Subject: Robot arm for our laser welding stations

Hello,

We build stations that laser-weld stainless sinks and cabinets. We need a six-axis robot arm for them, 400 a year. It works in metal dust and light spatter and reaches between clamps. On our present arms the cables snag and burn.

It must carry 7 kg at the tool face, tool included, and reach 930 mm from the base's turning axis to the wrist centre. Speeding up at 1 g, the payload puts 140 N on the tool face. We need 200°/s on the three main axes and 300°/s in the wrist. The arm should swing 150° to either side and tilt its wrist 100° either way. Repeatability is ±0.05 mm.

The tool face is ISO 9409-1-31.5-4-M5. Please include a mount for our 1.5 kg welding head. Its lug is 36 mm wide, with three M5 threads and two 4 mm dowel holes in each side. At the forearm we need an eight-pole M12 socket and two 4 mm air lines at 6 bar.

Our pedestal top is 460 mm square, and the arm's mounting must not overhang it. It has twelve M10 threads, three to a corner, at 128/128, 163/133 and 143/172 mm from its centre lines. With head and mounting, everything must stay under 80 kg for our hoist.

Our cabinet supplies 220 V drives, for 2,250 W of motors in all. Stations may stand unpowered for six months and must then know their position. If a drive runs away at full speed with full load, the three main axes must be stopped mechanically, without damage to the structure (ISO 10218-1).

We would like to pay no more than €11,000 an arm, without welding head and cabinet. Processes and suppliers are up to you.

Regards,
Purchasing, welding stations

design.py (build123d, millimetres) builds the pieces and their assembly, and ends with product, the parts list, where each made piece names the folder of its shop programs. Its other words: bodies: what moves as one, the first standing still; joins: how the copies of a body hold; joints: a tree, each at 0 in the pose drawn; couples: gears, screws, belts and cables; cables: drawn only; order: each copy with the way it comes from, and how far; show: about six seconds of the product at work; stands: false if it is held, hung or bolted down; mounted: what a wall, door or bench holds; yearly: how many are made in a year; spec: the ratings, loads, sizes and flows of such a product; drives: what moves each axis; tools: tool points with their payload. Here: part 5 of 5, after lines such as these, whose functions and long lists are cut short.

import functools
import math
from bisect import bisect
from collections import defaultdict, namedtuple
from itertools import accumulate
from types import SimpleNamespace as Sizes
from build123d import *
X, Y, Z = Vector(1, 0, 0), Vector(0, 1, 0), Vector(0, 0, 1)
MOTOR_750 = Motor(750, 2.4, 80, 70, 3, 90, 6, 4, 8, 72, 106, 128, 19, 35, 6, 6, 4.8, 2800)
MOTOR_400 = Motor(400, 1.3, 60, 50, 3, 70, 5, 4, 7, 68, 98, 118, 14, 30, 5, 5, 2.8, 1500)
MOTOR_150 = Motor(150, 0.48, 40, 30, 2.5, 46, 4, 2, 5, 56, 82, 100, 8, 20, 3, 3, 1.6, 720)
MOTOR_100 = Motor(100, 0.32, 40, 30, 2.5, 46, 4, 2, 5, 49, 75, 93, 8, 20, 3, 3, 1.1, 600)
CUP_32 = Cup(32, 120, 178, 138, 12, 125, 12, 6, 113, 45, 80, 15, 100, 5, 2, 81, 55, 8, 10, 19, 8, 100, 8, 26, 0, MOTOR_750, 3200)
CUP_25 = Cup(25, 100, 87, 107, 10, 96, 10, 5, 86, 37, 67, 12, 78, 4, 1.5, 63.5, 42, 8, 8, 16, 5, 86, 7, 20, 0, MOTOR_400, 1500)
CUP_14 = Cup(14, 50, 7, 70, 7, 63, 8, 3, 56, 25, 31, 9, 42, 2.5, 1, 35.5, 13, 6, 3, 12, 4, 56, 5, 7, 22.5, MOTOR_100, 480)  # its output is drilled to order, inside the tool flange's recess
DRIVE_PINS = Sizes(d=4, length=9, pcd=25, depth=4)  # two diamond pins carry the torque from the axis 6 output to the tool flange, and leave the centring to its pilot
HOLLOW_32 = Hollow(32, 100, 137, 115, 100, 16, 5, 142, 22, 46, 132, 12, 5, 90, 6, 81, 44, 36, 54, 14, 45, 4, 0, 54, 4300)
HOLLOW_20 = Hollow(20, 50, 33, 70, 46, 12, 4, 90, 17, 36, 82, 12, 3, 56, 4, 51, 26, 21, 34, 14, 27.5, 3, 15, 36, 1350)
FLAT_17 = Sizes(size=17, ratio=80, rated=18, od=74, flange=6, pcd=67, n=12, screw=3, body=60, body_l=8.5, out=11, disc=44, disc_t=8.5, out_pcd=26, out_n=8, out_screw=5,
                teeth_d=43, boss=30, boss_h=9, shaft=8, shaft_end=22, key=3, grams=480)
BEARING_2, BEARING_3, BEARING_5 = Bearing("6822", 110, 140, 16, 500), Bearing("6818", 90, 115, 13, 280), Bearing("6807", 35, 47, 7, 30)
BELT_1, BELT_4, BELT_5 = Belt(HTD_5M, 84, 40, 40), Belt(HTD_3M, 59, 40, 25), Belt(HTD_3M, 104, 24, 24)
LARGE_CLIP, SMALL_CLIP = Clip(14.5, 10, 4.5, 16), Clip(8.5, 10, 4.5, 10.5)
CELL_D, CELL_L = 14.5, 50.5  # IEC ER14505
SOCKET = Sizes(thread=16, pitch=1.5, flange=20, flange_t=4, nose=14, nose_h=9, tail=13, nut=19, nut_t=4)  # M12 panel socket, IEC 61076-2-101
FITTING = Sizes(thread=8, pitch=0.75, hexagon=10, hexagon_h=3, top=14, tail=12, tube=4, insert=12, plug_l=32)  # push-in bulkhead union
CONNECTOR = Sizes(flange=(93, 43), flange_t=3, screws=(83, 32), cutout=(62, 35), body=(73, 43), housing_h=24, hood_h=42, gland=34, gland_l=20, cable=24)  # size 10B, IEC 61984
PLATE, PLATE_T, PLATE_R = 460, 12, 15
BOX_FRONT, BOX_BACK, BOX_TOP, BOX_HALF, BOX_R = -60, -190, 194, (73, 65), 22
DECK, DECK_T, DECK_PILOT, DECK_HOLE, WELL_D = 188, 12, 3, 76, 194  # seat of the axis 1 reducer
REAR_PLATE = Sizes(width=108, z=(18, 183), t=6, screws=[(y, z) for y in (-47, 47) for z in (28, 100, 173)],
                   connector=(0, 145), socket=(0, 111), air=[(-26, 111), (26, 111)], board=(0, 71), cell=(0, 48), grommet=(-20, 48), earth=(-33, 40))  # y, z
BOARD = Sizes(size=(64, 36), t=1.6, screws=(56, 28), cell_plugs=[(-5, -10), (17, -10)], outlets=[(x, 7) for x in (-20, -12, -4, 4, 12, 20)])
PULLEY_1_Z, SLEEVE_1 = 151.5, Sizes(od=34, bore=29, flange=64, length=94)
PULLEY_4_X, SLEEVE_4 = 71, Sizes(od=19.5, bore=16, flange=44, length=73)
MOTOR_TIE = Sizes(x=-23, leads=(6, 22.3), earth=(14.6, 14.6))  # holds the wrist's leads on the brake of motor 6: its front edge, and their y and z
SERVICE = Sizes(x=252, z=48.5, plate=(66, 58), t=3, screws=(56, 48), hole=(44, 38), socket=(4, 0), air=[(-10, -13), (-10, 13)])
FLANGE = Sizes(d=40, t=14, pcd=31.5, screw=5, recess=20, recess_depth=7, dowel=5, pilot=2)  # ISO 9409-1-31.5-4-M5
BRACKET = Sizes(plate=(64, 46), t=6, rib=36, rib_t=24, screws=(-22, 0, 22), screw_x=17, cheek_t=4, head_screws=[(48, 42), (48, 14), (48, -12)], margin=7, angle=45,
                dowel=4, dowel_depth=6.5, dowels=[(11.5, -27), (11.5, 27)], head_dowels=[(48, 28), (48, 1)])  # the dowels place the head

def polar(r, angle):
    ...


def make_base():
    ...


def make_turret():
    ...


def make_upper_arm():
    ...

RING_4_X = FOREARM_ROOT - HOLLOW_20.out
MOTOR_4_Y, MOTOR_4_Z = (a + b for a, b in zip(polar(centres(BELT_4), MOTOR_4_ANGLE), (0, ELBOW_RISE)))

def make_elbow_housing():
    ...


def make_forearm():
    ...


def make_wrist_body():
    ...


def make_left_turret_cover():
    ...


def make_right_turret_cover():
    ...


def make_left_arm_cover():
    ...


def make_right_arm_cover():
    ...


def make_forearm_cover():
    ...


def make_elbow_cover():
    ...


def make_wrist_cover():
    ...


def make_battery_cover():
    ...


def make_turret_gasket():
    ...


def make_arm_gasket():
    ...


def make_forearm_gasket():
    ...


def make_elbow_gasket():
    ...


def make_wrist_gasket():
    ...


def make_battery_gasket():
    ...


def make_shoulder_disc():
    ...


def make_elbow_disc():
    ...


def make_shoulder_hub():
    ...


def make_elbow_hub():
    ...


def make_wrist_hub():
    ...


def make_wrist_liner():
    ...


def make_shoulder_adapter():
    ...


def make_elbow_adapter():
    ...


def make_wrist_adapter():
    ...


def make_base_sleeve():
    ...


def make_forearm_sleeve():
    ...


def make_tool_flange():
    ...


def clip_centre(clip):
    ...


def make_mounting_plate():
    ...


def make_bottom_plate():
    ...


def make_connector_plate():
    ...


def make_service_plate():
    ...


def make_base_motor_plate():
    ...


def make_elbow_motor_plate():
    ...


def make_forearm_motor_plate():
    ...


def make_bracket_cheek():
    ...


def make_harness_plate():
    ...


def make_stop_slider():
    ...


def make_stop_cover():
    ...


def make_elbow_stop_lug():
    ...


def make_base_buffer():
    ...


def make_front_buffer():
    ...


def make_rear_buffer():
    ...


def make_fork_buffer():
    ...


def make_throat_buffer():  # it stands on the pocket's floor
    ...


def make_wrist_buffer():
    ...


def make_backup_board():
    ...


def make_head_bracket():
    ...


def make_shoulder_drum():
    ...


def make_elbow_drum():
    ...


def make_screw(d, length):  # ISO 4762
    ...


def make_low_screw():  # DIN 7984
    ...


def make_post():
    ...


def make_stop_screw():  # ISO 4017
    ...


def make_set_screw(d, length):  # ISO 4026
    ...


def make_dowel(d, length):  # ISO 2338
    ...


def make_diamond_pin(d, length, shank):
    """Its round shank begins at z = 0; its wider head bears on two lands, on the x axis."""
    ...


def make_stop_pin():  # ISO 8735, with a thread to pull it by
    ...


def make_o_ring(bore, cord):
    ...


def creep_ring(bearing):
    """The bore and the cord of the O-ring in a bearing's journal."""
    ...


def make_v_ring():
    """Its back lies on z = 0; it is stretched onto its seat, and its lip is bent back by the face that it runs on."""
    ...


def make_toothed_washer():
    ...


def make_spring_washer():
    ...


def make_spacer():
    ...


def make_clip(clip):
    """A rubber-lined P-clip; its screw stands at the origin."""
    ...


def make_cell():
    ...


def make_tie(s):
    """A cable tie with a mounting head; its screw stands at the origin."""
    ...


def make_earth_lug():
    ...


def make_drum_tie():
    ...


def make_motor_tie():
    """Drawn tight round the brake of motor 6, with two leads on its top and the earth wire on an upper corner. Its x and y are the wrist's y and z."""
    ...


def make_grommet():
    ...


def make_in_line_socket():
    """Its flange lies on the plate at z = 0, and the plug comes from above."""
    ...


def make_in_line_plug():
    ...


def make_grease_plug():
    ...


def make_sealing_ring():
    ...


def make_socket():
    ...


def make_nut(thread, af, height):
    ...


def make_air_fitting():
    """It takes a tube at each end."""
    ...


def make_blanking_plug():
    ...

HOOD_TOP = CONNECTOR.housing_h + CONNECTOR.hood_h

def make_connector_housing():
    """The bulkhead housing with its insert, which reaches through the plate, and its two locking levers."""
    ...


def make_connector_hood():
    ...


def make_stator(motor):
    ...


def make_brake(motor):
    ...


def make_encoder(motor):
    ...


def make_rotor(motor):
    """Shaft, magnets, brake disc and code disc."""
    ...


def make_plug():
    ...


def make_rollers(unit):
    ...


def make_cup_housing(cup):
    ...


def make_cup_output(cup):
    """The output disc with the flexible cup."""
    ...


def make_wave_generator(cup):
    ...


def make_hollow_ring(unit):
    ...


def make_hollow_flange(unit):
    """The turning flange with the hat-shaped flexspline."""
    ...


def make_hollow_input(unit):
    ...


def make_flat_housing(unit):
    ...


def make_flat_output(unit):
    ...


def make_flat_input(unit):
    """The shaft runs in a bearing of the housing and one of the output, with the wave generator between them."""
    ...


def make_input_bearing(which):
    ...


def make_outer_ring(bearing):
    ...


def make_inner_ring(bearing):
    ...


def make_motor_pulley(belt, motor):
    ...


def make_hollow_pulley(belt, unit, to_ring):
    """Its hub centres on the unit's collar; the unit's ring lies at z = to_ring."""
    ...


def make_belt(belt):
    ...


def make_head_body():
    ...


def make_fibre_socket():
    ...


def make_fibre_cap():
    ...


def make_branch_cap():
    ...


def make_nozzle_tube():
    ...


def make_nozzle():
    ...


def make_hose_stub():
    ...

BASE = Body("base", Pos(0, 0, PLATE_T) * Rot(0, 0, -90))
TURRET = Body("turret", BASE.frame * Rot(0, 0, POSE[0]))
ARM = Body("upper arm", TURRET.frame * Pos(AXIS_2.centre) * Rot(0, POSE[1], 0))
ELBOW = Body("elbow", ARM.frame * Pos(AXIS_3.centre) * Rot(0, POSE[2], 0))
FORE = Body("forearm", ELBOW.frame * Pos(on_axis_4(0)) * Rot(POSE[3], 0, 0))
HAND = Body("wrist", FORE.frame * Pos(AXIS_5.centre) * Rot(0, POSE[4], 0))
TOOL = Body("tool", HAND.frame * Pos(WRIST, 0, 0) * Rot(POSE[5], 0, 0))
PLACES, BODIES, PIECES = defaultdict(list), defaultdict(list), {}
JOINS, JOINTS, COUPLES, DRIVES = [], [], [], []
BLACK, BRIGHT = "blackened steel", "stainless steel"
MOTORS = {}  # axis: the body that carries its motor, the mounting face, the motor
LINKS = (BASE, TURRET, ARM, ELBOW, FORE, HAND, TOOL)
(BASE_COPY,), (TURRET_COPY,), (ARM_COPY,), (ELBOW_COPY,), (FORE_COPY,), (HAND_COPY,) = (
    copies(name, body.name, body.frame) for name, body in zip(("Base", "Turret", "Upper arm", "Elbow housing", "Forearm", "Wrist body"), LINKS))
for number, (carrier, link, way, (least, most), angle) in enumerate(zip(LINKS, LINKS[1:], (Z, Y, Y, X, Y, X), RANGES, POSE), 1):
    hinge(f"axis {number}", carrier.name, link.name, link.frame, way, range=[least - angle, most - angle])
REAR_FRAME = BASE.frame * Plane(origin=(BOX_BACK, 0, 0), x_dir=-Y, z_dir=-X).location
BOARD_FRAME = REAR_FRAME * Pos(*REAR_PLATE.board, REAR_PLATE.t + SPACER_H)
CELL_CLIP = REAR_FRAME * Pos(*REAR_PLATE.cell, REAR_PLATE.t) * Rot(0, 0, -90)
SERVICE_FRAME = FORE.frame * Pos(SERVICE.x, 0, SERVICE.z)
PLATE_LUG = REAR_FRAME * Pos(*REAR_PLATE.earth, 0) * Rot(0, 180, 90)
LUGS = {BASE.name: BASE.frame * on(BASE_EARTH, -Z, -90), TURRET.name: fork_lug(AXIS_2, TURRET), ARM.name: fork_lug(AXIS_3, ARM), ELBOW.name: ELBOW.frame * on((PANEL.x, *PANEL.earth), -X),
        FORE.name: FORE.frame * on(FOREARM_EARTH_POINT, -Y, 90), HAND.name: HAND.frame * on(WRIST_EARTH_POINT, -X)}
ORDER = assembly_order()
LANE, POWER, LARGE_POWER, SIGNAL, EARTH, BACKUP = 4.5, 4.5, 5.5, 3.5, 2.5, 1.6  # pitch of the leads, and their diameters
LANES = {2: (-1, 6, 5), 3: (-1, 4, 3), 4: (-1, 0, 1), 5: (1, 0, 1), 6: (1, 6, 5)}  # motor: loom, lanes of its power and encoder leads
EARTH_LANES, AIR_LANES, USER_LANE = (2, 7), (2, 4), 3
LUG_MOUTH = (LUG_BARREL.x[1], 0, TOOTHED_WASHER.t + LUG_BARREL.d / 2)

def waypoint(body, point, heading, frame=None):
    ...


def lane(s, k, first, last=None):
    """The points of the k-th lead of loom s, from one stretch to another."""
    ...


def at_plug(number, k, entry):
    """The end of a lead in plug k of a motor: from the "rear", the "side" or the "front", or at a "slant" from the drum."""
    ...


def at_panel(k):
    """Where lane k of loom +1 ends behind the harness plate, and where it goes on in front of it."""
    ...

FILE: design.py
def motor_leads(number, k):
    """k = 0: phases, earth and brake; k = 1: encoder. Those of motors 5 and 6 are in two lengths."""
    t = 1 - 2 * k
    if number == 1:
        return [[waypoint(BASE, (BOX_BACK, t * 3, 133), X), waypoint(BASE, (-163, t * 4, 108), -Z), waypoint(BASE, (-174, t * 6, 49), -Z), at_plug(1, k, "side")]]
    loom, way = LANES[number][0], LANES[number][1 + k]
    if number < 4:
        return [[*lane(loom, way, "connector", f"axis {number}"), at_plug(number, k, "slant")]]
    below = lane(loom, way, "connector", "elbow")
    if number == 4:
        return [[*below, waypoint(ELBOW, (-49, MOTOR_4_Y + 5 * t + 1, 55), Z), at_plug(4, k, "rear")]]
    end, above = at_panel(way)
    if number == 5:
        return below + end, [*above, waypoint(FORE, (260, -35, 19 + 2 * t), X), at_plug(5, k, "side")]
    across, up = MOTOR_TIE.leads
    return below + end, [*above, waypoint(FORE, (254, -46, 18 + 2 * t), (1, -0.15, 0.1)), *lane(1, way, "axis 5"), waypoint(HAND, (3 - 3 * k, -27, 10 - 3 * k), (0.2 - 0.2 * k, 1, 0.3 + 0.7 * k)),
                         waypoint(HAND, (2 * t - 6, 4 * t - 10, 23.5), (-0.65, 0.7, 0.25)), waypoint(HAND, (MOTOR_TIE.x - 2, t * across, up), -X), at_plug(6, k, "front")]


def service_lines(k, start, end, tail):
    """From a fitting or socket in the connector plate to the elbow, and from there to its mate on the forearm."""
    sideways = -(start[0] + 35) / 61
    stop, above = at_panel(k)
    return ([waypoint(BASE, (*start, REAR_PLATE.t - tail), -Z, REAR_FRAME), waypoint(BASE, (start[0] + 14 * sideways, start[1] - 16 - 6 * sideways, -23), (sideways, -1 - sideways / 2, -0.1), REAR_FRAME),
             *lane(1, k, "base", "elbow"), *stop],
            [*above, waypoint(FORE, (SERVICE.x + end[0] - 7, end[1] / 2 - 20, 20), (0.3, 1, 0.45 - end[1] / 40)), waypoint(FORE, (*end, SERVICE.t - tail), Z, SERVICE_FRAME)])


def earth_wires():
    """From the main connector to its plate and to the base, and on from each link's lug to the next one's."""
    (into_base, from_base), (into_turret, from_turret), (into_arm, from_arm), (into_elbow, from_elbow), (into_forearm, from_forearm), (into_wrist, _) = (
        [waypoint(body, LUG_MOUTH, way, LUGS[body.name]) for way in (-X, X)] for body in LINKS[:-1])
    low, high = EARTH_LANES
    return [[waypoint(BASE, (-28, 140, 0), -Z, REAR_FRAME), waypoint(BASE, (-35, 120, -14), -Y, REAR_FRAME), waypoint(BASE, (-35, 80, -8), (0, -1, 0.25), REAR_FRAME), waypoint(BASE, LUG_MOUTH, -X, PLATE_LUG)],
            [waypoint(BASE, (28, 140, 0), -Z, REAR_FRAME), waypoint(BASE, (34, 120, -12), -Y, REAR_FRAME), waypoint(BASE, (-177, -23, 40), -Z), into_base],
            [from_base, waypoint(BASE, (-164, -28, 16), X), waypoint(BASE, (-153, -35, 16), (0.6, -0.8, 0)), waypoint(BASE, (-130, -46, 17), (1, -0.2, 0.1)), *lane(-1, low, "axis 1"), waypoint(TURRET, (-4, -92, 280), (0, -0.9, 0.4)), into_turret],
            [from_turret, *lane(-1, low, "axis 2", "arm"), waypoint(ARM, (-17, -82, 354), (0, -0.6, 0.8)), into_arm],
            [from_arm, *lane(-1, low, "axis 3", "elbow"), waypoint(ELBOW, (-53, -12, 56), (0, 0.7, 0.7)), waypoint(ELBOW, (-26, 38, 88), (0.7, 0.45, 0.55)), waypoint(ELBOW, (-1, 47, 109), (0.85, 0, 0.5)), into_elbow],
            [from_elbow, waypoint(ELBOW, (16, 46, 108), (0.85, 0, -0.5)), waypoint(ELBOW, (34, 14, 97), (0.45, -0.85, -0.3)), *lane(1, high, "axis 4"),
             waypoint(FORE, (252, -44, 11), (1, -0.3, 0)), into_forearm],
            [from_forearm, waypoint(FORE, (280, -55, 11), (0.6, -0.1, 0.8)), *lane(1, high, "axis 5"), waypoint(HAND, (9, -27, 6), (0.6, 0.6, 0.4)), waypoint(HAND, (10, -10, 30), (-0.5, 0.8, 0.2)),
             waypoint(HAND, (-5, 11, 25), (-0.9, 0.6, -0.6)), waypoint(HAND, (MOTOR_TIE.x - 2, *MOTOR_TIE.earth), -X), waypoint(HAND, (-41, 21, 10), (-0.6, 0.3, -0.8)),
             waypoint(HAND, (-35, 18, -21), (0.3, -0.4, -1)), into_wrist]]

def backup_leads():
    """From the cell to the board, and from the board's outlets through the grommet to the encoder leads behind the main connector."""
    top, end = BOARD.t + 6, clip_centre(LARGE_CLIP) + Y * CELL_L / 2
    leads = [[waypoint(BASE, end, Y, CELL_CLIP), waypoint(BASE, end + (-8, 7, 3), (-1, 0, 0.4), CELL_CLIP), waypoint(BASE, end + (-20, 0, 9), (-0.6, -0.8, 0), CELL_CLIP),
              waypoint(BASE, (*BOARD.cell_plugs[1], top), -Z, BOARD_FRAME)]]
    for k, (x, y) in enumerate(BOARD.outlets):
        u, v = (a + b for a, b in zip(REAR_PLATE.grommet, polar(1.7, 150 - 60 * k)))
        leads.append([waypoint(BASE, (x, y, top), Z, BOARD_FRAME), waypoint(BASE, (x - (x - u) / 6, y - 7, top + 6.5), ((u - x) / 30, -1, 0), BOARD_FRAME),
                      waypoint(BASE, (u, v, REAR_PLATE.t + 8), -Z, REAR_FRAME), waypoint(BASE, (u, v, -2), -Z, REAR_FRAME), waypoint(BASE, (u + 4, v + 14, -10), (0.25, 1, 0), REAR_FRAME),
                      waypoint(BASE, (x * 0.3 - 8, 124, -10), Y, REAR_FRAME), waypoint(BASE, (x * 0.4 - 6, 133, 0), Z, REAR_FRAME)])
    return leads


def cables(d, finish, ways):
    return [{"d": d, "finish": finish, "through": through} for through in ways]


def harness():
    hood = REAR_FRAME * Pos(*REAR_PLATE.connector, REAR_PLATE.t + HOOD_TOP + CONNECTOR.gland_l)
    main = [waypoint(BASE, (0, 0, 0), Z, hood), waypoint(BASE, (-362, -20, 60), (0, -0.15, -1)), waypoint(BASE, (-342, -32, -PLATE_T), (0.5, -0.15, -1))]  # it hangs down behind the plate, to the cabinet
    leads = cables(CONNECTOR.cable, "black rubber", [main]) + cables(EARTH, "yellow plastic", earth_wires()) + cables(BACKUP, "red plastic", backup_leads())
    for number, (_, _, motor) in sorted(MOTORS.items()):
        leads += cables(LARGE_POWER if motor is MOTOR_750 else POWER, "orange plastic", motor_leads(number, 0)) + cables(SIGNAL, "green plastic", motor_leads(number, 1))
    for k, start, end in zip(AIR_LANES, REAR_PLATE.air, SERVICE.air):
        leads += cables(FITTING.tube, "blue plastic", service_lines(k, start, end, FITTING.tail))
    return leads + cables(SIGNAL, "grey plastic", service_lines(USER_LANE, REAR_PLATE.socket, SERVICE.socket, SOCKET.tail))


# ================================================================ the product
def made(material, finish, *names):
    return {name: {"folder": name.lower().replace(" ", "_"), "material": material, "finish": finish} for name in names}


WHITE = "#f2f2f0"
MADE = {
    **made("aluminium A356", f"{WHITE} paint", "Base", "Turret", "Upper arm", "Elbow housing", "Forearm", "Wrist body"),
    **made("ABS, flame-retardant (UL 94 V-0)", f"{WHITE} plastic", "Left turret cover", "Right turret cover", "Left arm cover", "Right arm cover", "Forearm cover", "Elbow cover", "Wrist cover", "Battery cover"),
    **made("foam", "#d8d8d4 rubber", "Turret gasket", "Arm gasket", "Forearm gasket", "Elbow gasket", "Wrist gasket", "Battery gasket"),
    **made("rubber", "yellow rubber", "Base buffer", "Fork buffer", "Wrist buffer"),
    **made("rubber", f"{WHITE} rubber", "Front buffer", "Rear buffer", "Throat buffer"),
    **made("alloy steel 42CrMo4", BLACK, "Stop slider"),
    **made("PA6", "grey plastic", "Shoulder drum", "Elbow drum"),
    **made("aluminium 7075-T6", "aluminium", "Shoulder disc", "Elbow disc"),
    **made("aluminium 6061-T6", "grey anodised aluminium", "Shoulder hub", "Elbow hub", "Wrist hub"),
    **made("aluminium 6061-T6", "aluminium", "Shoulder adapter", "Elbow adapter", "Wrist adapter", "Head bracket", "Bracket cheek", "Elbow stop lug"),
    **made("acetal (POM)", "white plastic", "Base sleeve", "Forearm sleeve", "Wrist liner"),
    **made("steel C45", "yellow zinc steel", "Tool flange"),
    **made("mild steel S235", "yellow zinc steel", "Service plate"),
    **made("mild steel S235", "zinc steel", "Bottom plate", "Connector plate", "Base motor plate", "Elbow motor plate", "Forearm motor plate", "Harness plate", "Stop cover"),
    **made("mild steel S235", "#a9adb3 paint", "Mounting plate"),
    **made("FR4", "green plastic", "Backup board"),
}
AXES = [f"axis {k}" for k in range(1, 7)]
SEAM = [(-1.2, -7.6, 8.8, 3.6, -0.3, -4.4), (-2.7, -15.2, 16.8, 6, 0.4, -7.6), (-7.6, -19.7, 21, 16.6, 11.1, -26.4), (-12.4, -18.7, 20.1, 20.4, 30.1, -44.9),
        (-11.5, -14.8, 16.4, 18.2, 44.7, -56), (-3.4, -13.9, 15.5, 17.8, 46.2, -57.1), (5.5, -15.6, 17.1, 19.4, 39.4, -52.1), (14.7, -15.6, 17.2, 20.3, 32.3, -46.8)]
RETURN = [((14.7, -17.5, 4.4, 12.9, 40.8, -32.8), 0.35), ((-157, -30, -5, -38, 55, 42), 1.3), ((0, -1.5, -10.3, -12.3, 10.1, 13.7), 1.2), ((0, 0, 0, 0, 0, 0), 0.35)]

if __name__ == "__main__":
    assembly = Compound(children=[
        *[place * make_mounting_plate() for place in PLACES["Mounting plate"]],  # Mounting plate
        *[place * make_base() for place in PLACES["Base"]],  # Base
        *[place * make_turret() for place in PLACES["Turret"]],  # Turret
        *[place * make_upper_arm() for place in PLACES["Upper arm"]],  # Upper arm
        *[place * make_elbow_housing() for place in PLACES["Elbow housing"]],  # Elbow housing
        *[place * make_forearm() for place in PLACES["Forearm"]],  # Forearm
        *[place * make_wrist_body() for place in PLACES["Wrist body"]],  # Wrist body
        *[place * make_left_turret_cover() for place in PLACES["Left turret cover"]],  # Left turret cover
        *[place * make_right_turret_cover() for place in PLACES["Right turret cover"]],  # Right turret cover
        *[place * make_left_arm_cover() for place in PLACES["Left arm cover"]],  # Left arm cover
        *[place * make_right_arm_cover() for place in PLACES["Right arm cover"]],  # Right arm cover
        *[place * make_forearm_cover() for place in PLACES["Forearm cover"]],  # Forearm cover
        *[place * make_elbow_cover() for place in PLACES["Elbow cover"]],  # Elbow cover
        *[place * make_wrist_cover() for place in PLACES["Wrist cover"]],  # Wrist cover
        *[place * make_battery_cover() for place in PLACES["Battery cover"]],  # Battery cover
        *[place * make_turret_gasket() for place in PLACES["Turret gasket"]],  # Turret gasket
        *[place * make_arm_gasket() for place in PLACES["Arm gasket"]],  # Arm gasket
        *[place * make_forearm_gasket() for place in PLACES["Forearm gasket"]],  # Forearm gasket
        *[place * make_elbow_gasket() for place in PLACES["Elbow gasket"]],  # Elbow gasket
        *[place * make_wrist_gasket() for place in PLACES["Wrist gasket"]],  # Wrist gasket
        *[place * make_battery_gasket() for place in PLACES["Battery gasket"]],  # Battery gasket
        *[place * make_shoulder_disc() for place in PLACES["Shoulder disc"]],  # Shoulder disc
        *[place * make_elbow_disc() for place in PLACES["Elbow disc"]],  # Elbow disc
        *[place * make_shoulder_hub() for place in PLACES["Shoulder hub"]],  # Shoulder hub
        *[place * make_elbow_hub() for place in PLACES["Elbow hub"]],  # Elbow hub
        *[place * make_wrist_hub() for place in PLACES["Wrist hub"]],  # Wrist hub
        *[place * make_wrist_liner() for place in PLACES["Wrist liner"]],  # Wrist liner
        *[place * make_shoulder_adapter() for place in PLACES["Shoulder adapter"]],  # Shoulder adapter
        *[place * make_elbow_adapter() for place in PLACES["Elbow adapter"]],  # Elbow adapter
        *[place * make_wrist_adapter() for place in PLACES["Wrist adapter"]],  # Wrist adapter
        *[place * make_base_sleeve() for place in PLACES["Base sleeve"]],  # Base sleeve
        *[place * make_forearm_sleeve() for place in PLACES["Forearm sleeve"]],  # Forearm sleeve
        *[place * make_tool_flange() for place in PLACES["Tool flange"]],  # Tool flange
        *[place * make_bottom_plate() for place in PLACES["Bottom plate"]],  # Bottom plate
        *[place * make_connector_plate() for place in PLACES["Connector plate"]],  # Connector plate
        *[place * make_service_plate() for place in PLACES["Service plate"]],  # Service plate
        *[place * make_base_motor_plate() for place in PLACES["Base motor plate"]],  # Base motor plate
        *[place * make_elbow_motor_plate() for place in PLACES["Elbow motor plate"]],  # Elbow motor plate
        *[place * make_forearm_motor_plate() for place in PLACES["Forearm motor plate"]],  # Forearm motor plate
        *[place * make_harness_plate() for place in PLACES["Harness plate"]],  # Harness plate
        *[place * make_stop_slider() for place in PLACES["Stop slider"]],  # Stop slider
        *[place * make_stop_cover() for place in PLACES["Stop cover"]],  # Stop cover
        *[place * make_elbow_stop_lug() for place in PLACES["Elbow stop lug"]],  # Elbow stop lug
        *[place * make_base_buffer() for place in PLACES["Base buffer"]],  # Base buffer
        *[place * make_front_buffer() for place in PLACES["Front buffer"]],  # Front buffer
        *[place * make_rear_buffer() for place in PLACES["Rear buffer"]],  # Rear buffer
        *[place * make_fork_buffer() for place in PLACES["Fork buffer"]],  # Fork buffer
        *[place * make_throat_buffer() for place in PLACES["Throat buffer"]],  # Throat buffer
        *[place * make_wrist_buffer() for place in PLACES["Wrist buffer"]],  # Wrist buffer
        *[place * make_shoulder_drum() for place in PLACES["Shoulder drum"]],  # Shoulder drum
        *[place * make_elbow_drum() for place in PLACES["Elbow drum"]],  # Elbow drum
        *[place * make_head_bracket() for place in PLACES["Head bracket"]],  # Head bracket
        *[place * make_bracket_cheek() for place in PLACES["Bracket cheek"]],  # Bracket cheek
        *[place * make_backup_board() for place in PLACES["Backup board"]],  # Backup board
        *[place * make_stator(MOTOR_750) for place in PLACES["Motor 750 W stator"]],  # Motor 750 W stator
        *[place * make_rotor(MOTOR_750) for place in PLACES["Motor 750 W rotor"]],  # Motor 750 W rotor
        *[place * make_brake(MOTOR_750) for place in PLACES["Motor 750 W brake"]],  # Motor 750 W brake
        *[place * make_encoder(MOTOR_750) for place in PLACES["Motor 750 W encoder"]],  # Motor 750 W encoder
        *[place * make_plug() for place in PLACES["Motor 750 W plug"]],  # Motor 750 W plug
        *[place * make_stator(MOTOR_400) for place in PLACES["Motor 400 W stator"]],  # Motor 400 W stator
        *[place * make_rotor(MOTOR_400) for place in PLACES["Motor 400 W rotor"]],  # Motor 400 W rotor
        *[place * make_brake(MOTOR_400) for place in PLACES["Motor 400 W brake"]],  # Motor 400 W brake
        *[place * make_encoder(MOTOR_400) for place in PLACES["Motor 400 W encoder"]],  # Motor 400 W encoder
        *[place * make_plug() for place in PLACES["Motor 400 W plug"]],  # Motor 400 W plug
        *[place * make_stator(MOTOR_150) for place in PLACES["Motor 150 W stator"]],  # Motor 150 W stator
        *[place * make_rotor(MOTOR_150) for place in PLACES["Motor 150 W rotor"]],  # Motor 150 W rotor
        *[place * make_brake(MOTOR_150) for place in PLACES["Motor 150 W brake"]],  # Motor 150 W brake
        *[place * make_encoder(MOTOR_150) for place in PLACES["Motor 150 W encoder"]],  # Motor 150 W encoder
        *[place * make_plug() for place in PLACES["Motor 150 W plug"]],  # Motor 150 W plug
        *[place * make_stator(MOTOR_100) for place in PLACES["Motor 100 W stator"]],  # Motor 100 W stator
        *[place * make_rotor(MOTOR_100) for place in PLACES["Motor 100 W rotor"]],  # Motor 100 W rotor
        *[place * make_brake(MOTOR_100) for place in PLACES["Motor 100 W brake"]],  # Motor 100 W brake
        *[place * make_encoder(MOTOR_100) for place in PLACES["Motor 100 W encoder"]],  # Motor 100 W encoder
        *[place * make_plug() for place in PLACES["Motor 100 W plug"]],  # Motor 100 W plug
        *[place * make_hollow_ring(HOLLOW_32) for place in PLACES["Reducer 1 ring"]],  # Reducer 1 ring
        *[place * make_rollers(HOLLOW_32) for place in PLACES["Reducer 1 rollers"]],  # Reducer 1 rollers
        *[place * make_hollow_flange(HOLLOW_32) for place in PLACES["Reducer 1 flange"]],  # Reducer 1 flange
        *[place * make_hollow_input(HOLLOW_32) for place in PLACES["Reducer 1 input shaft"]],  # Reducer 1 input shaft
        *[place * make_cup_housing(CUP_32) for place in PLACES["Reducer 2 housing"]],  # Reducer 2 housing
        *[place * make_rollers(CUP_32) for place in PLACES["Reducer 2 rollers"]],  # Reducer 2 rollers
        *[place * make_cup_output(CUP_32) for place in PLACES["Reducer 2 output"]],  # Reducer 2 output
        *[place * make_wave_generator(CUP_32) for place in PLACES["Reducer 2 wave generator"]],  # Reducer 2 wave generator
        *[place * make_cup_housing(CUP_25) for place in PLACES["Reducer 3 housing"]],  # Reducer 3 housing
        *[place * make_rollers(CUP_25) for place in PLACES["Reducer 3 rollers"]],  # Reducer 3 rollers
        *[place * make_cup_output(CUP_25) for place in PLACES["Reducer 3 output"]],  # Reducer 3 output
        *[place * make_wave_generator(CUP_25) for place in PLACES["Reducer 3 wave generator"]],  # Reducer 3 wave generator
        *[place * make_hollow_ring(HOLLOW_20) for place in PLACES["Reducer 4 ring"]],  # Reducer 4 ring
        *[place * make_rollers(HOLLOW_20) for place in PLACES["Reducer 4 rollers"]],  # Reducer 4 rollers
        *[place * make_hollow_flange(HOLLOW_20) for place in PLACES["Reducer 4 flange"]],  # Reducer 4 flange
        *[place * make_hollow_input(HOLLOW_20) for place in PLACES["Reducer 4 input shaft"]],  # Reducer 4 input shaft
        *[place * make_flat_housing(FLAT_17) for place in PLACES["Reducer 5 housing"]],  # Reducer 5 housing
        *[place * make_rollers(FLAT_17) for place in PLACES["Reducer 5 rollers"]],  # Reducer 5 rollers
        *[place * make_flat_output(FLAT_17) for place in PLACES["Reducer 5 output"]],  # Reducer 5 output
        *[place * make_flat_input(FLAT_17) for place in PLACES["Reducer 5 input shaft"]],  # Reducer 5 input shaft
        *[place * make_input_bearing("outer") for place in PLACES["Reducer 5 outer bearing"]],  # Reducer 5 outer bearing
        *[place * make_input_bearing("inner") for place in PLACES["Reducer 5 inner bearing"]],  # Reducer 5 inner bearing
        *[place * make_cup_housing(CUP_14) for place in PLACES["Reducer 6 housing"]],  # Reducer 6 housing
        *[place * make_rollers(CUP_14) for place in PLACES["Reducer 6 rollers"]],  # Reducer 6 rollers
        *[place * make_cup_output(CUP_14) for place in PLACES["Reducer 6 output"]],  # Reducer 6 output
        *[place * make_wave_generator(CUP_14) for place in PLACES["Reducer 6 wave generator"]],  # Reducer 6 wave generator
        *[place * make_outer_ring(BEARING_2) for place in PLACES["Bearing 6822 outer ring"]],  # Bearing 6822 outer ring
        *[place * make_inner_ring(BEARING_2) for place in PLACES["Bearing 6822 inner ring"]],  # Bearing 6822 inner ring
        *[place * make_outer_ring(BEARING_3) for place in PLACES["Bearing 6818 outer ring"]],  # Bearing 6818 outer ring
        *[place * make_inner_ring(BEARING_3) for place in PLACES["Bearing 6818 inner ring"]],  # Bearing 6818 inner ring
        *[place * make_outer_ring(BEARING_5) for place in PLACES["Bearing 6807 outer ring"]],  # Bearing 6807 outer ring
        *[place * make_inner_ring(BEARING_5) for place in PLACES["Bearing 6807 inner ring"]],  # Bearing 6807 inner ring
        *[place * make_hollow_pulley(BELT_1, HOLLOW_32, DECK - PULLEY_1_Z) for place in PLACES["Hollow pulley 1"]],  # Hollow pulley 1
        *[place * make_hollow_pulley(BELT_4, HOLLOW_20, RING_4_X - PULLEY_4_X) for place in PLACES["Hollow pulley 4"]],  # Hollow pulley 4
        *[place * make_motor_pulley(BELT_1, MOTOR_750) for place in PLACES["Pulley 40 teeth"]],  # Pulley 40 teeth
        *[place * make_motor_pulley(BELT_4, MOTOR_150) for place in PLACES["Pulley 25 teeth"]],  # Pulley 25 teeth
        *[place * make_motor_pulley(BELT_5, MOTOR_100) for place in PLACES["Pulley 24 teeth"]],  # Pulley 24 teeth
        *[place * make_belt(BELT_1) for place in PLACES["Belt 1"]],  # Belt 1
        *[place * make_belt(BELT_4) for place in PLACES["Belt 4"]],  # Belt 4
        *[place * make_belt(BELT_5) for place in PLACES["Belt 5"]],  # Belt 5
        *[place * make_o_ring(CUP_32.spigot, CUP_32.cord) for place in PLACES["O-ring 100"]],  # O-ring 100
        *[place * make_o_ring(CUP_25.spigot, CUP_25.cord) for place in PLACES["O-ring 78"]],  # O-ring 78
        *[place * make_o_ring(CUP_14.spigot, CUP_14.cord) for place in PLACES["O-ring 42"]],  # O-ring 42
        *[place * make_o_ring(*creep_ring(BEARING_2)) for place in PLACES["O-ring 107"]],  # O-ring 107
        *[place * make_o_ring(*creep_ring(BEARING_3)) for place in PLACES["O-ring 87"]],  # O-ring 87
        *[place * make_o_ring(*creep_ring(BEARING_5)) for place in PLACES["O-ring 32"]],  # O-ring 32
        *[place * make_v_ring() for place in PLACES["V-ring"]],  # V-ring
        *[place * make_grease_plug() for place in PLACES["Grease plug"]],  # Grease plug
        *[place * make_sealing_ring() for place in PLACES["Sealing ring"]],  # Sealing ring
        *[place * make_tie(1) for place in PLACES["Front tie"]],  # Front tie
        *[place * make_tie(-1) for place in PLACES["Rear tie"]],  # Rear tie
        *[place * make_drum_tie() for place in PLACES["Drum tie"]],  # Drum tie
        *[place * make_motor_tie() for place in PLACES["Motor tie"]],  # Motor tie
        *[place * make_grommet() for place in PLACES["Grommet"]],  # Grommet
        *[place * make_earth_lug() for place in PLACES["Earth lug"]],  # Earth lug
        *[place * make_toothed_washer() for place in PLACES["Toothed washer"]],  # Toothed washer
        *[place * make_spring_washer() for place in PLACES["Spring washer"]],  # Spring washer
        *[place * make_clip(LARGE_CLIP) for place in PLACES["Large clip"]],  # Large clip
        *[place * make_clip(SMALL_CLIP) for place in PLACES["Small clip"]],  # Small clip
        *[place * make_connector_housing() for place in PLACES["Connector housing"]],  # Connector housing
        *[place * make_connector_hood() for place in PLACES["Connector hood"]],  # Connector hood
        *[place * make_in_line_socket() for place in PLACES["In-line socket"]],  # In-line socket
        *[place * make_in_line_plug() for place in PLACES["In-line plug"]],  # In-line plug
        *[place * make_socket() for place in PLACES["Signal socket"]],  # Signal socket
        *[place * make_nut(SOCKET.thread, SOCKET.nut, SOCKET.nut_t) for place in PLACES["Socket nut"]],  # Socket nut
        *[place * make_air_fitting() for place in PLACES["Air fitting"]],  # Air fitting
        *[place * make_nut(FITTING.thread, FITTING.hexagon, FITTING.hexagon_h) for place in PLACES["Fitting nut"]],  # Fitting nut
        *[place * make_blanking_plug() for place in PLACES["Blanking plug"]],  # Blanking plug
        *[place * make_spacer() for place in PLACES["Spacer"]],  # Spacer
        *[place * make_post() for place in PLACES["Drum post"]],  # Drum post
        *[place * make_cell() for place in PLACES["Backup cell"]],  # Backup cell
        *[place * make_head_body() for place in PLACES["Head body"]],  # Head body
        *[place * make_fibre_socket() for place in PLACES["Fibre socket"]],  # Fibre socket
        *[place * make_fibre_cap() for place in PLACES["Fibre cap"]],  # Fibre cap
        *[place * make_branch_cap() for place in PLACES["Camera cap"]],  # Camera cap
        *[place * make_nozzle_tube() for place in PLACES["Nozzle tube"]],  # Nozzle tube
        *[place * make_nozzle() for place in PLACES["Nozzle"]],  # Nozzle
        *[place * make_hose_stub() for place in PLACES["Gas stub"]],  # Gas stub
        *[place * make_hose_stub() for place in PLACES["Water stub"]],  # Water stub
        *[place * make_stop_pin() for place in PLACES["Stop pin"]],  # Stop pin
        *[place * make_dowel(4, 10) for place in PLACES["Dowel 4x10"]],  # Dowel 4x10
        *[place * make_dowel(5, 10) for place in PLACES["Dowel 5x10"]],  # Dowel 5x10
        *[place * make_dowel(8, 20) for place in PLACES["Dowel 8x20"]],  # Dowel 8x20
        *[place * make_diamond_pin(4, 9, DRIVE_PINS.length - DRIVE_PINS.depth) for place in PLACES["Diamond pin 4x9"]],  # Diamond pin 4x9
        *[place * make_diamond_pin(4, 10, BRACKET.cheek_t) for place in PLACES["Diamond pin 4x10"]],  # Diamond pin 4x10
        *[place * make_diamond_pin(8, 20, 10) for place in PLACES["Diamond pin 8x20"]],  # Diamond pin 8x20
        *[place * make_set_screw(3, 5) for place in PLACES["Set screw M3x5"]],  # Set screw M3x5
        *[place * make_set_screw(5, 10) for place in PLACES["Set screw M5x10"]],  # Set screw M5x10
        *[place * make_set_screw(8, 8) for place in PLACES["Set screw M8x8"]],  # Set screw M8x8
        *[place * make_stop_screw() for place in PLACES["Stop screw M16x45"]],  # Stop screw M16x45
        *[place * make_low_screw() for place in PLACES["Low screw M4x8"]],  # Low screw M4x8
        *[place * make_screw(3, 8) for place in PLACES["Screw M3x8"]],  # Screw M3x8
        *[place * make_screw(3, 10) for place in PLACES["Screw M3x10"]],  # Screw M3x10
        *[place * make_screw(3, 12) for place in PLACES["Screw M3x12"]],  # Screw M3x12
        *[place * make_screw(3, 20) for place in PLACES["Screw M3x20"]],  # Screw M3x20
        *[place * make_screw(3, 25) for place in PLACES["Screw M3x25"]],  # Screw M3x25
        *[place * make_screw(4, 6) for place in PLACES["Screw M4x6"]],  # Screw M4x6
        *[place * make_screw(4, 8) for place in PLACES["Screw M4x8"]],  # Screw M4x8
        *[place * make_screw(4, 10) for place in PLACES["Screw M4x10"]],  # Screw M4x10
        *[place * make_screw(4, 12) for place in PLACES["Screw M4x12"]],  # Screw M4x12
        *[place * make_screw(4, 16) for place in PLACES["Screw M4x16"]],  # Screw M4x16
        *[place * make_screw(4, 30) for place in PLACES["Screw M4x30"]],  # Screw M4x30
        *[place * make_screw(5, 12) for place in PLACES["Screw M5x12"]],  # Screw M5x12
        *[place * make_screw(5, 14) for place in PLACES["Screw M5x14"]],  # Screw M5x14
        *[place * make_screw(5, 16) for place in PLACES["Screw M5x16"]],  # Screw M5x16
        *[place * make_screw(5, 20) for place in PLACES["Screw M5x20"]],  # Screw M5x20
        *[place * make_screw(5, 25) for place in PLACES["Screw M5x25"]],  # Screw M5x25
        *[place * make_screw(5, 30) for place in PLACES["Screw M5x30"]],  # Screw M5x30
        *[place * make_screw(6, 14) for place in PLACES["Screw M6x14"]],  # Screw M6x14
        *[place * make_screw(6, 16) for place in PLACES["Screw M6x16"]],  # Screw M6x16
        *[place * make_screw(6, 20) for place in PLACES["Screw M6x20"]],  # Screw M6x20
        *[place * make_screw(6, 25) for place in PLACES["Screw M6x25"]],  # Screw M6x25
        *[place * make_screw(6, 30) for place in PLACES["Screw M6x30"]],  # Screw M6x30
        *[place * make_screw(8, 20) for place in PLACES["Screw M8x20"]],  # Screw M8x20
        *[place * make_screw(10, 25) for place in PLACES["Screw M10x25"]],  # Screw M10x25
        *[place * make_screw(12, 30) for place in PLACES["Screw M12x30"]],  # Screw M12x30
        *[place * make_screw(3, 20) for place in PLACES["Bright screw M3x20"]],  # Bright screw M3x20
        *[place * make_screw(4, 8) for place in PLACES["Bright screw M4x8"]],  # Bright screw M4x8
        *[place * make_screw(4, 10) for place in PLACES["Bright screw M4x10"]],  # Bright screw M4x10
    ])

product = {
    "name": "Six-axis robot arm, 7 kg, 930 mm, with a laser welding head",
    "yearly": 400,
    "pieces": {**MADE, **PIECES},
    "bodies": {BASE.name: BODIES[BASE.name], **BODIES},
    "joins": JOINS,
    "joints": JOINTS,
    "couples": COUPLES,
    "drives": sorted(DRIVES, key=lambda drive: drive["joint"]),
    "tools": [{"on": "Tool flange-1", "at": list(TOOL.frame.position), "payload_kg": 7}],
    # Electrics. The cabinet, which is left out, holds the fuses, six servo drives, the supplies and the two-channel stop circuit that cuts the drives and the brakes' supply.
    #   220 V three-phase from drives 1 to 6: 4.8, 4.8, 2.8, 1.6, 1.1 and 1.1 A rated, three times that for a second; main cable, main connector, each motor's orange lead
    #     Motors 1 and 2: 16 A poles, 4 x 0.75 mm2. Motors 3 to 6: 10 A poles, 4 x 0.5 mm2. The leads of motors 5 and 6 and the user's part at the in-line connector in the elbow
    #   24 V, 2.2 A from the cabinet's six brake outputs: 7 poles, 2 x 0.25 mm2 in each orange lead; a brake holds its motor's rated torque when its output is off
    #   5 V, 0.9 A from one supply, and a serial pair from each drive's encoder input: 15 poles with the screen, each motor's green lead of three screened pairs
    #   3.6 V, 0.3 mA from the backup cell: backup board, six red twin leads, the green leads; it keeps the encoders' turn counts for ten months without mains
    #     With the power off, the new cell is plugged into the board's spare socket before the old one is pulled
    #   24 V, 2 A of user signals, shared by eight cores: signal socket in the base, grey lead, signal socket on the forearm
    #   Earth: yellow wires of 1.5 mm2 from the main connector to its plate and to the base, and on from lug to lug through all links to the wrist, 0.04 ohm in all; a core of each orange lead to its motor
    #     Both wires are crimped into one lug, so that the chain doesn't hang on a screw. Each lug lies between a toothed and a spring washer, and each link is tested at 10 A before the covers go on
    #   Air, 6 bar: two blue tubes from the base's fittings, by two unions in the elbow, to the forearm's
    "cables": harness(),
    "order": ORDER,
    "show": [*({"move": dict(zip(AXES, angles)), "seconds": 0.35, "steady": True} for angles in SEAM), *({"move": dict(zip(AXES, angles)), "seconds": seconds} for angles, seconds in RETURN)],
    # The mass is an estimate: 48 kg for the arm, 20 for the mounting plate and 2 for the head.
    "spec": {"grams": 70000, "volts": 220, "watts": 2250, "mates": [["Tool flange-1", f"PCD {FLANGE.pcd}"]],
             "loads": [{"on": "Tool flange-1", "newtons": 140, "way": [0, 0, -1], "at": list(TOOL.frame.position)}]},  # the payload, speeding up at 1 g
    "stands": False,
    "mounted": ["Mounting plate-1"],
}
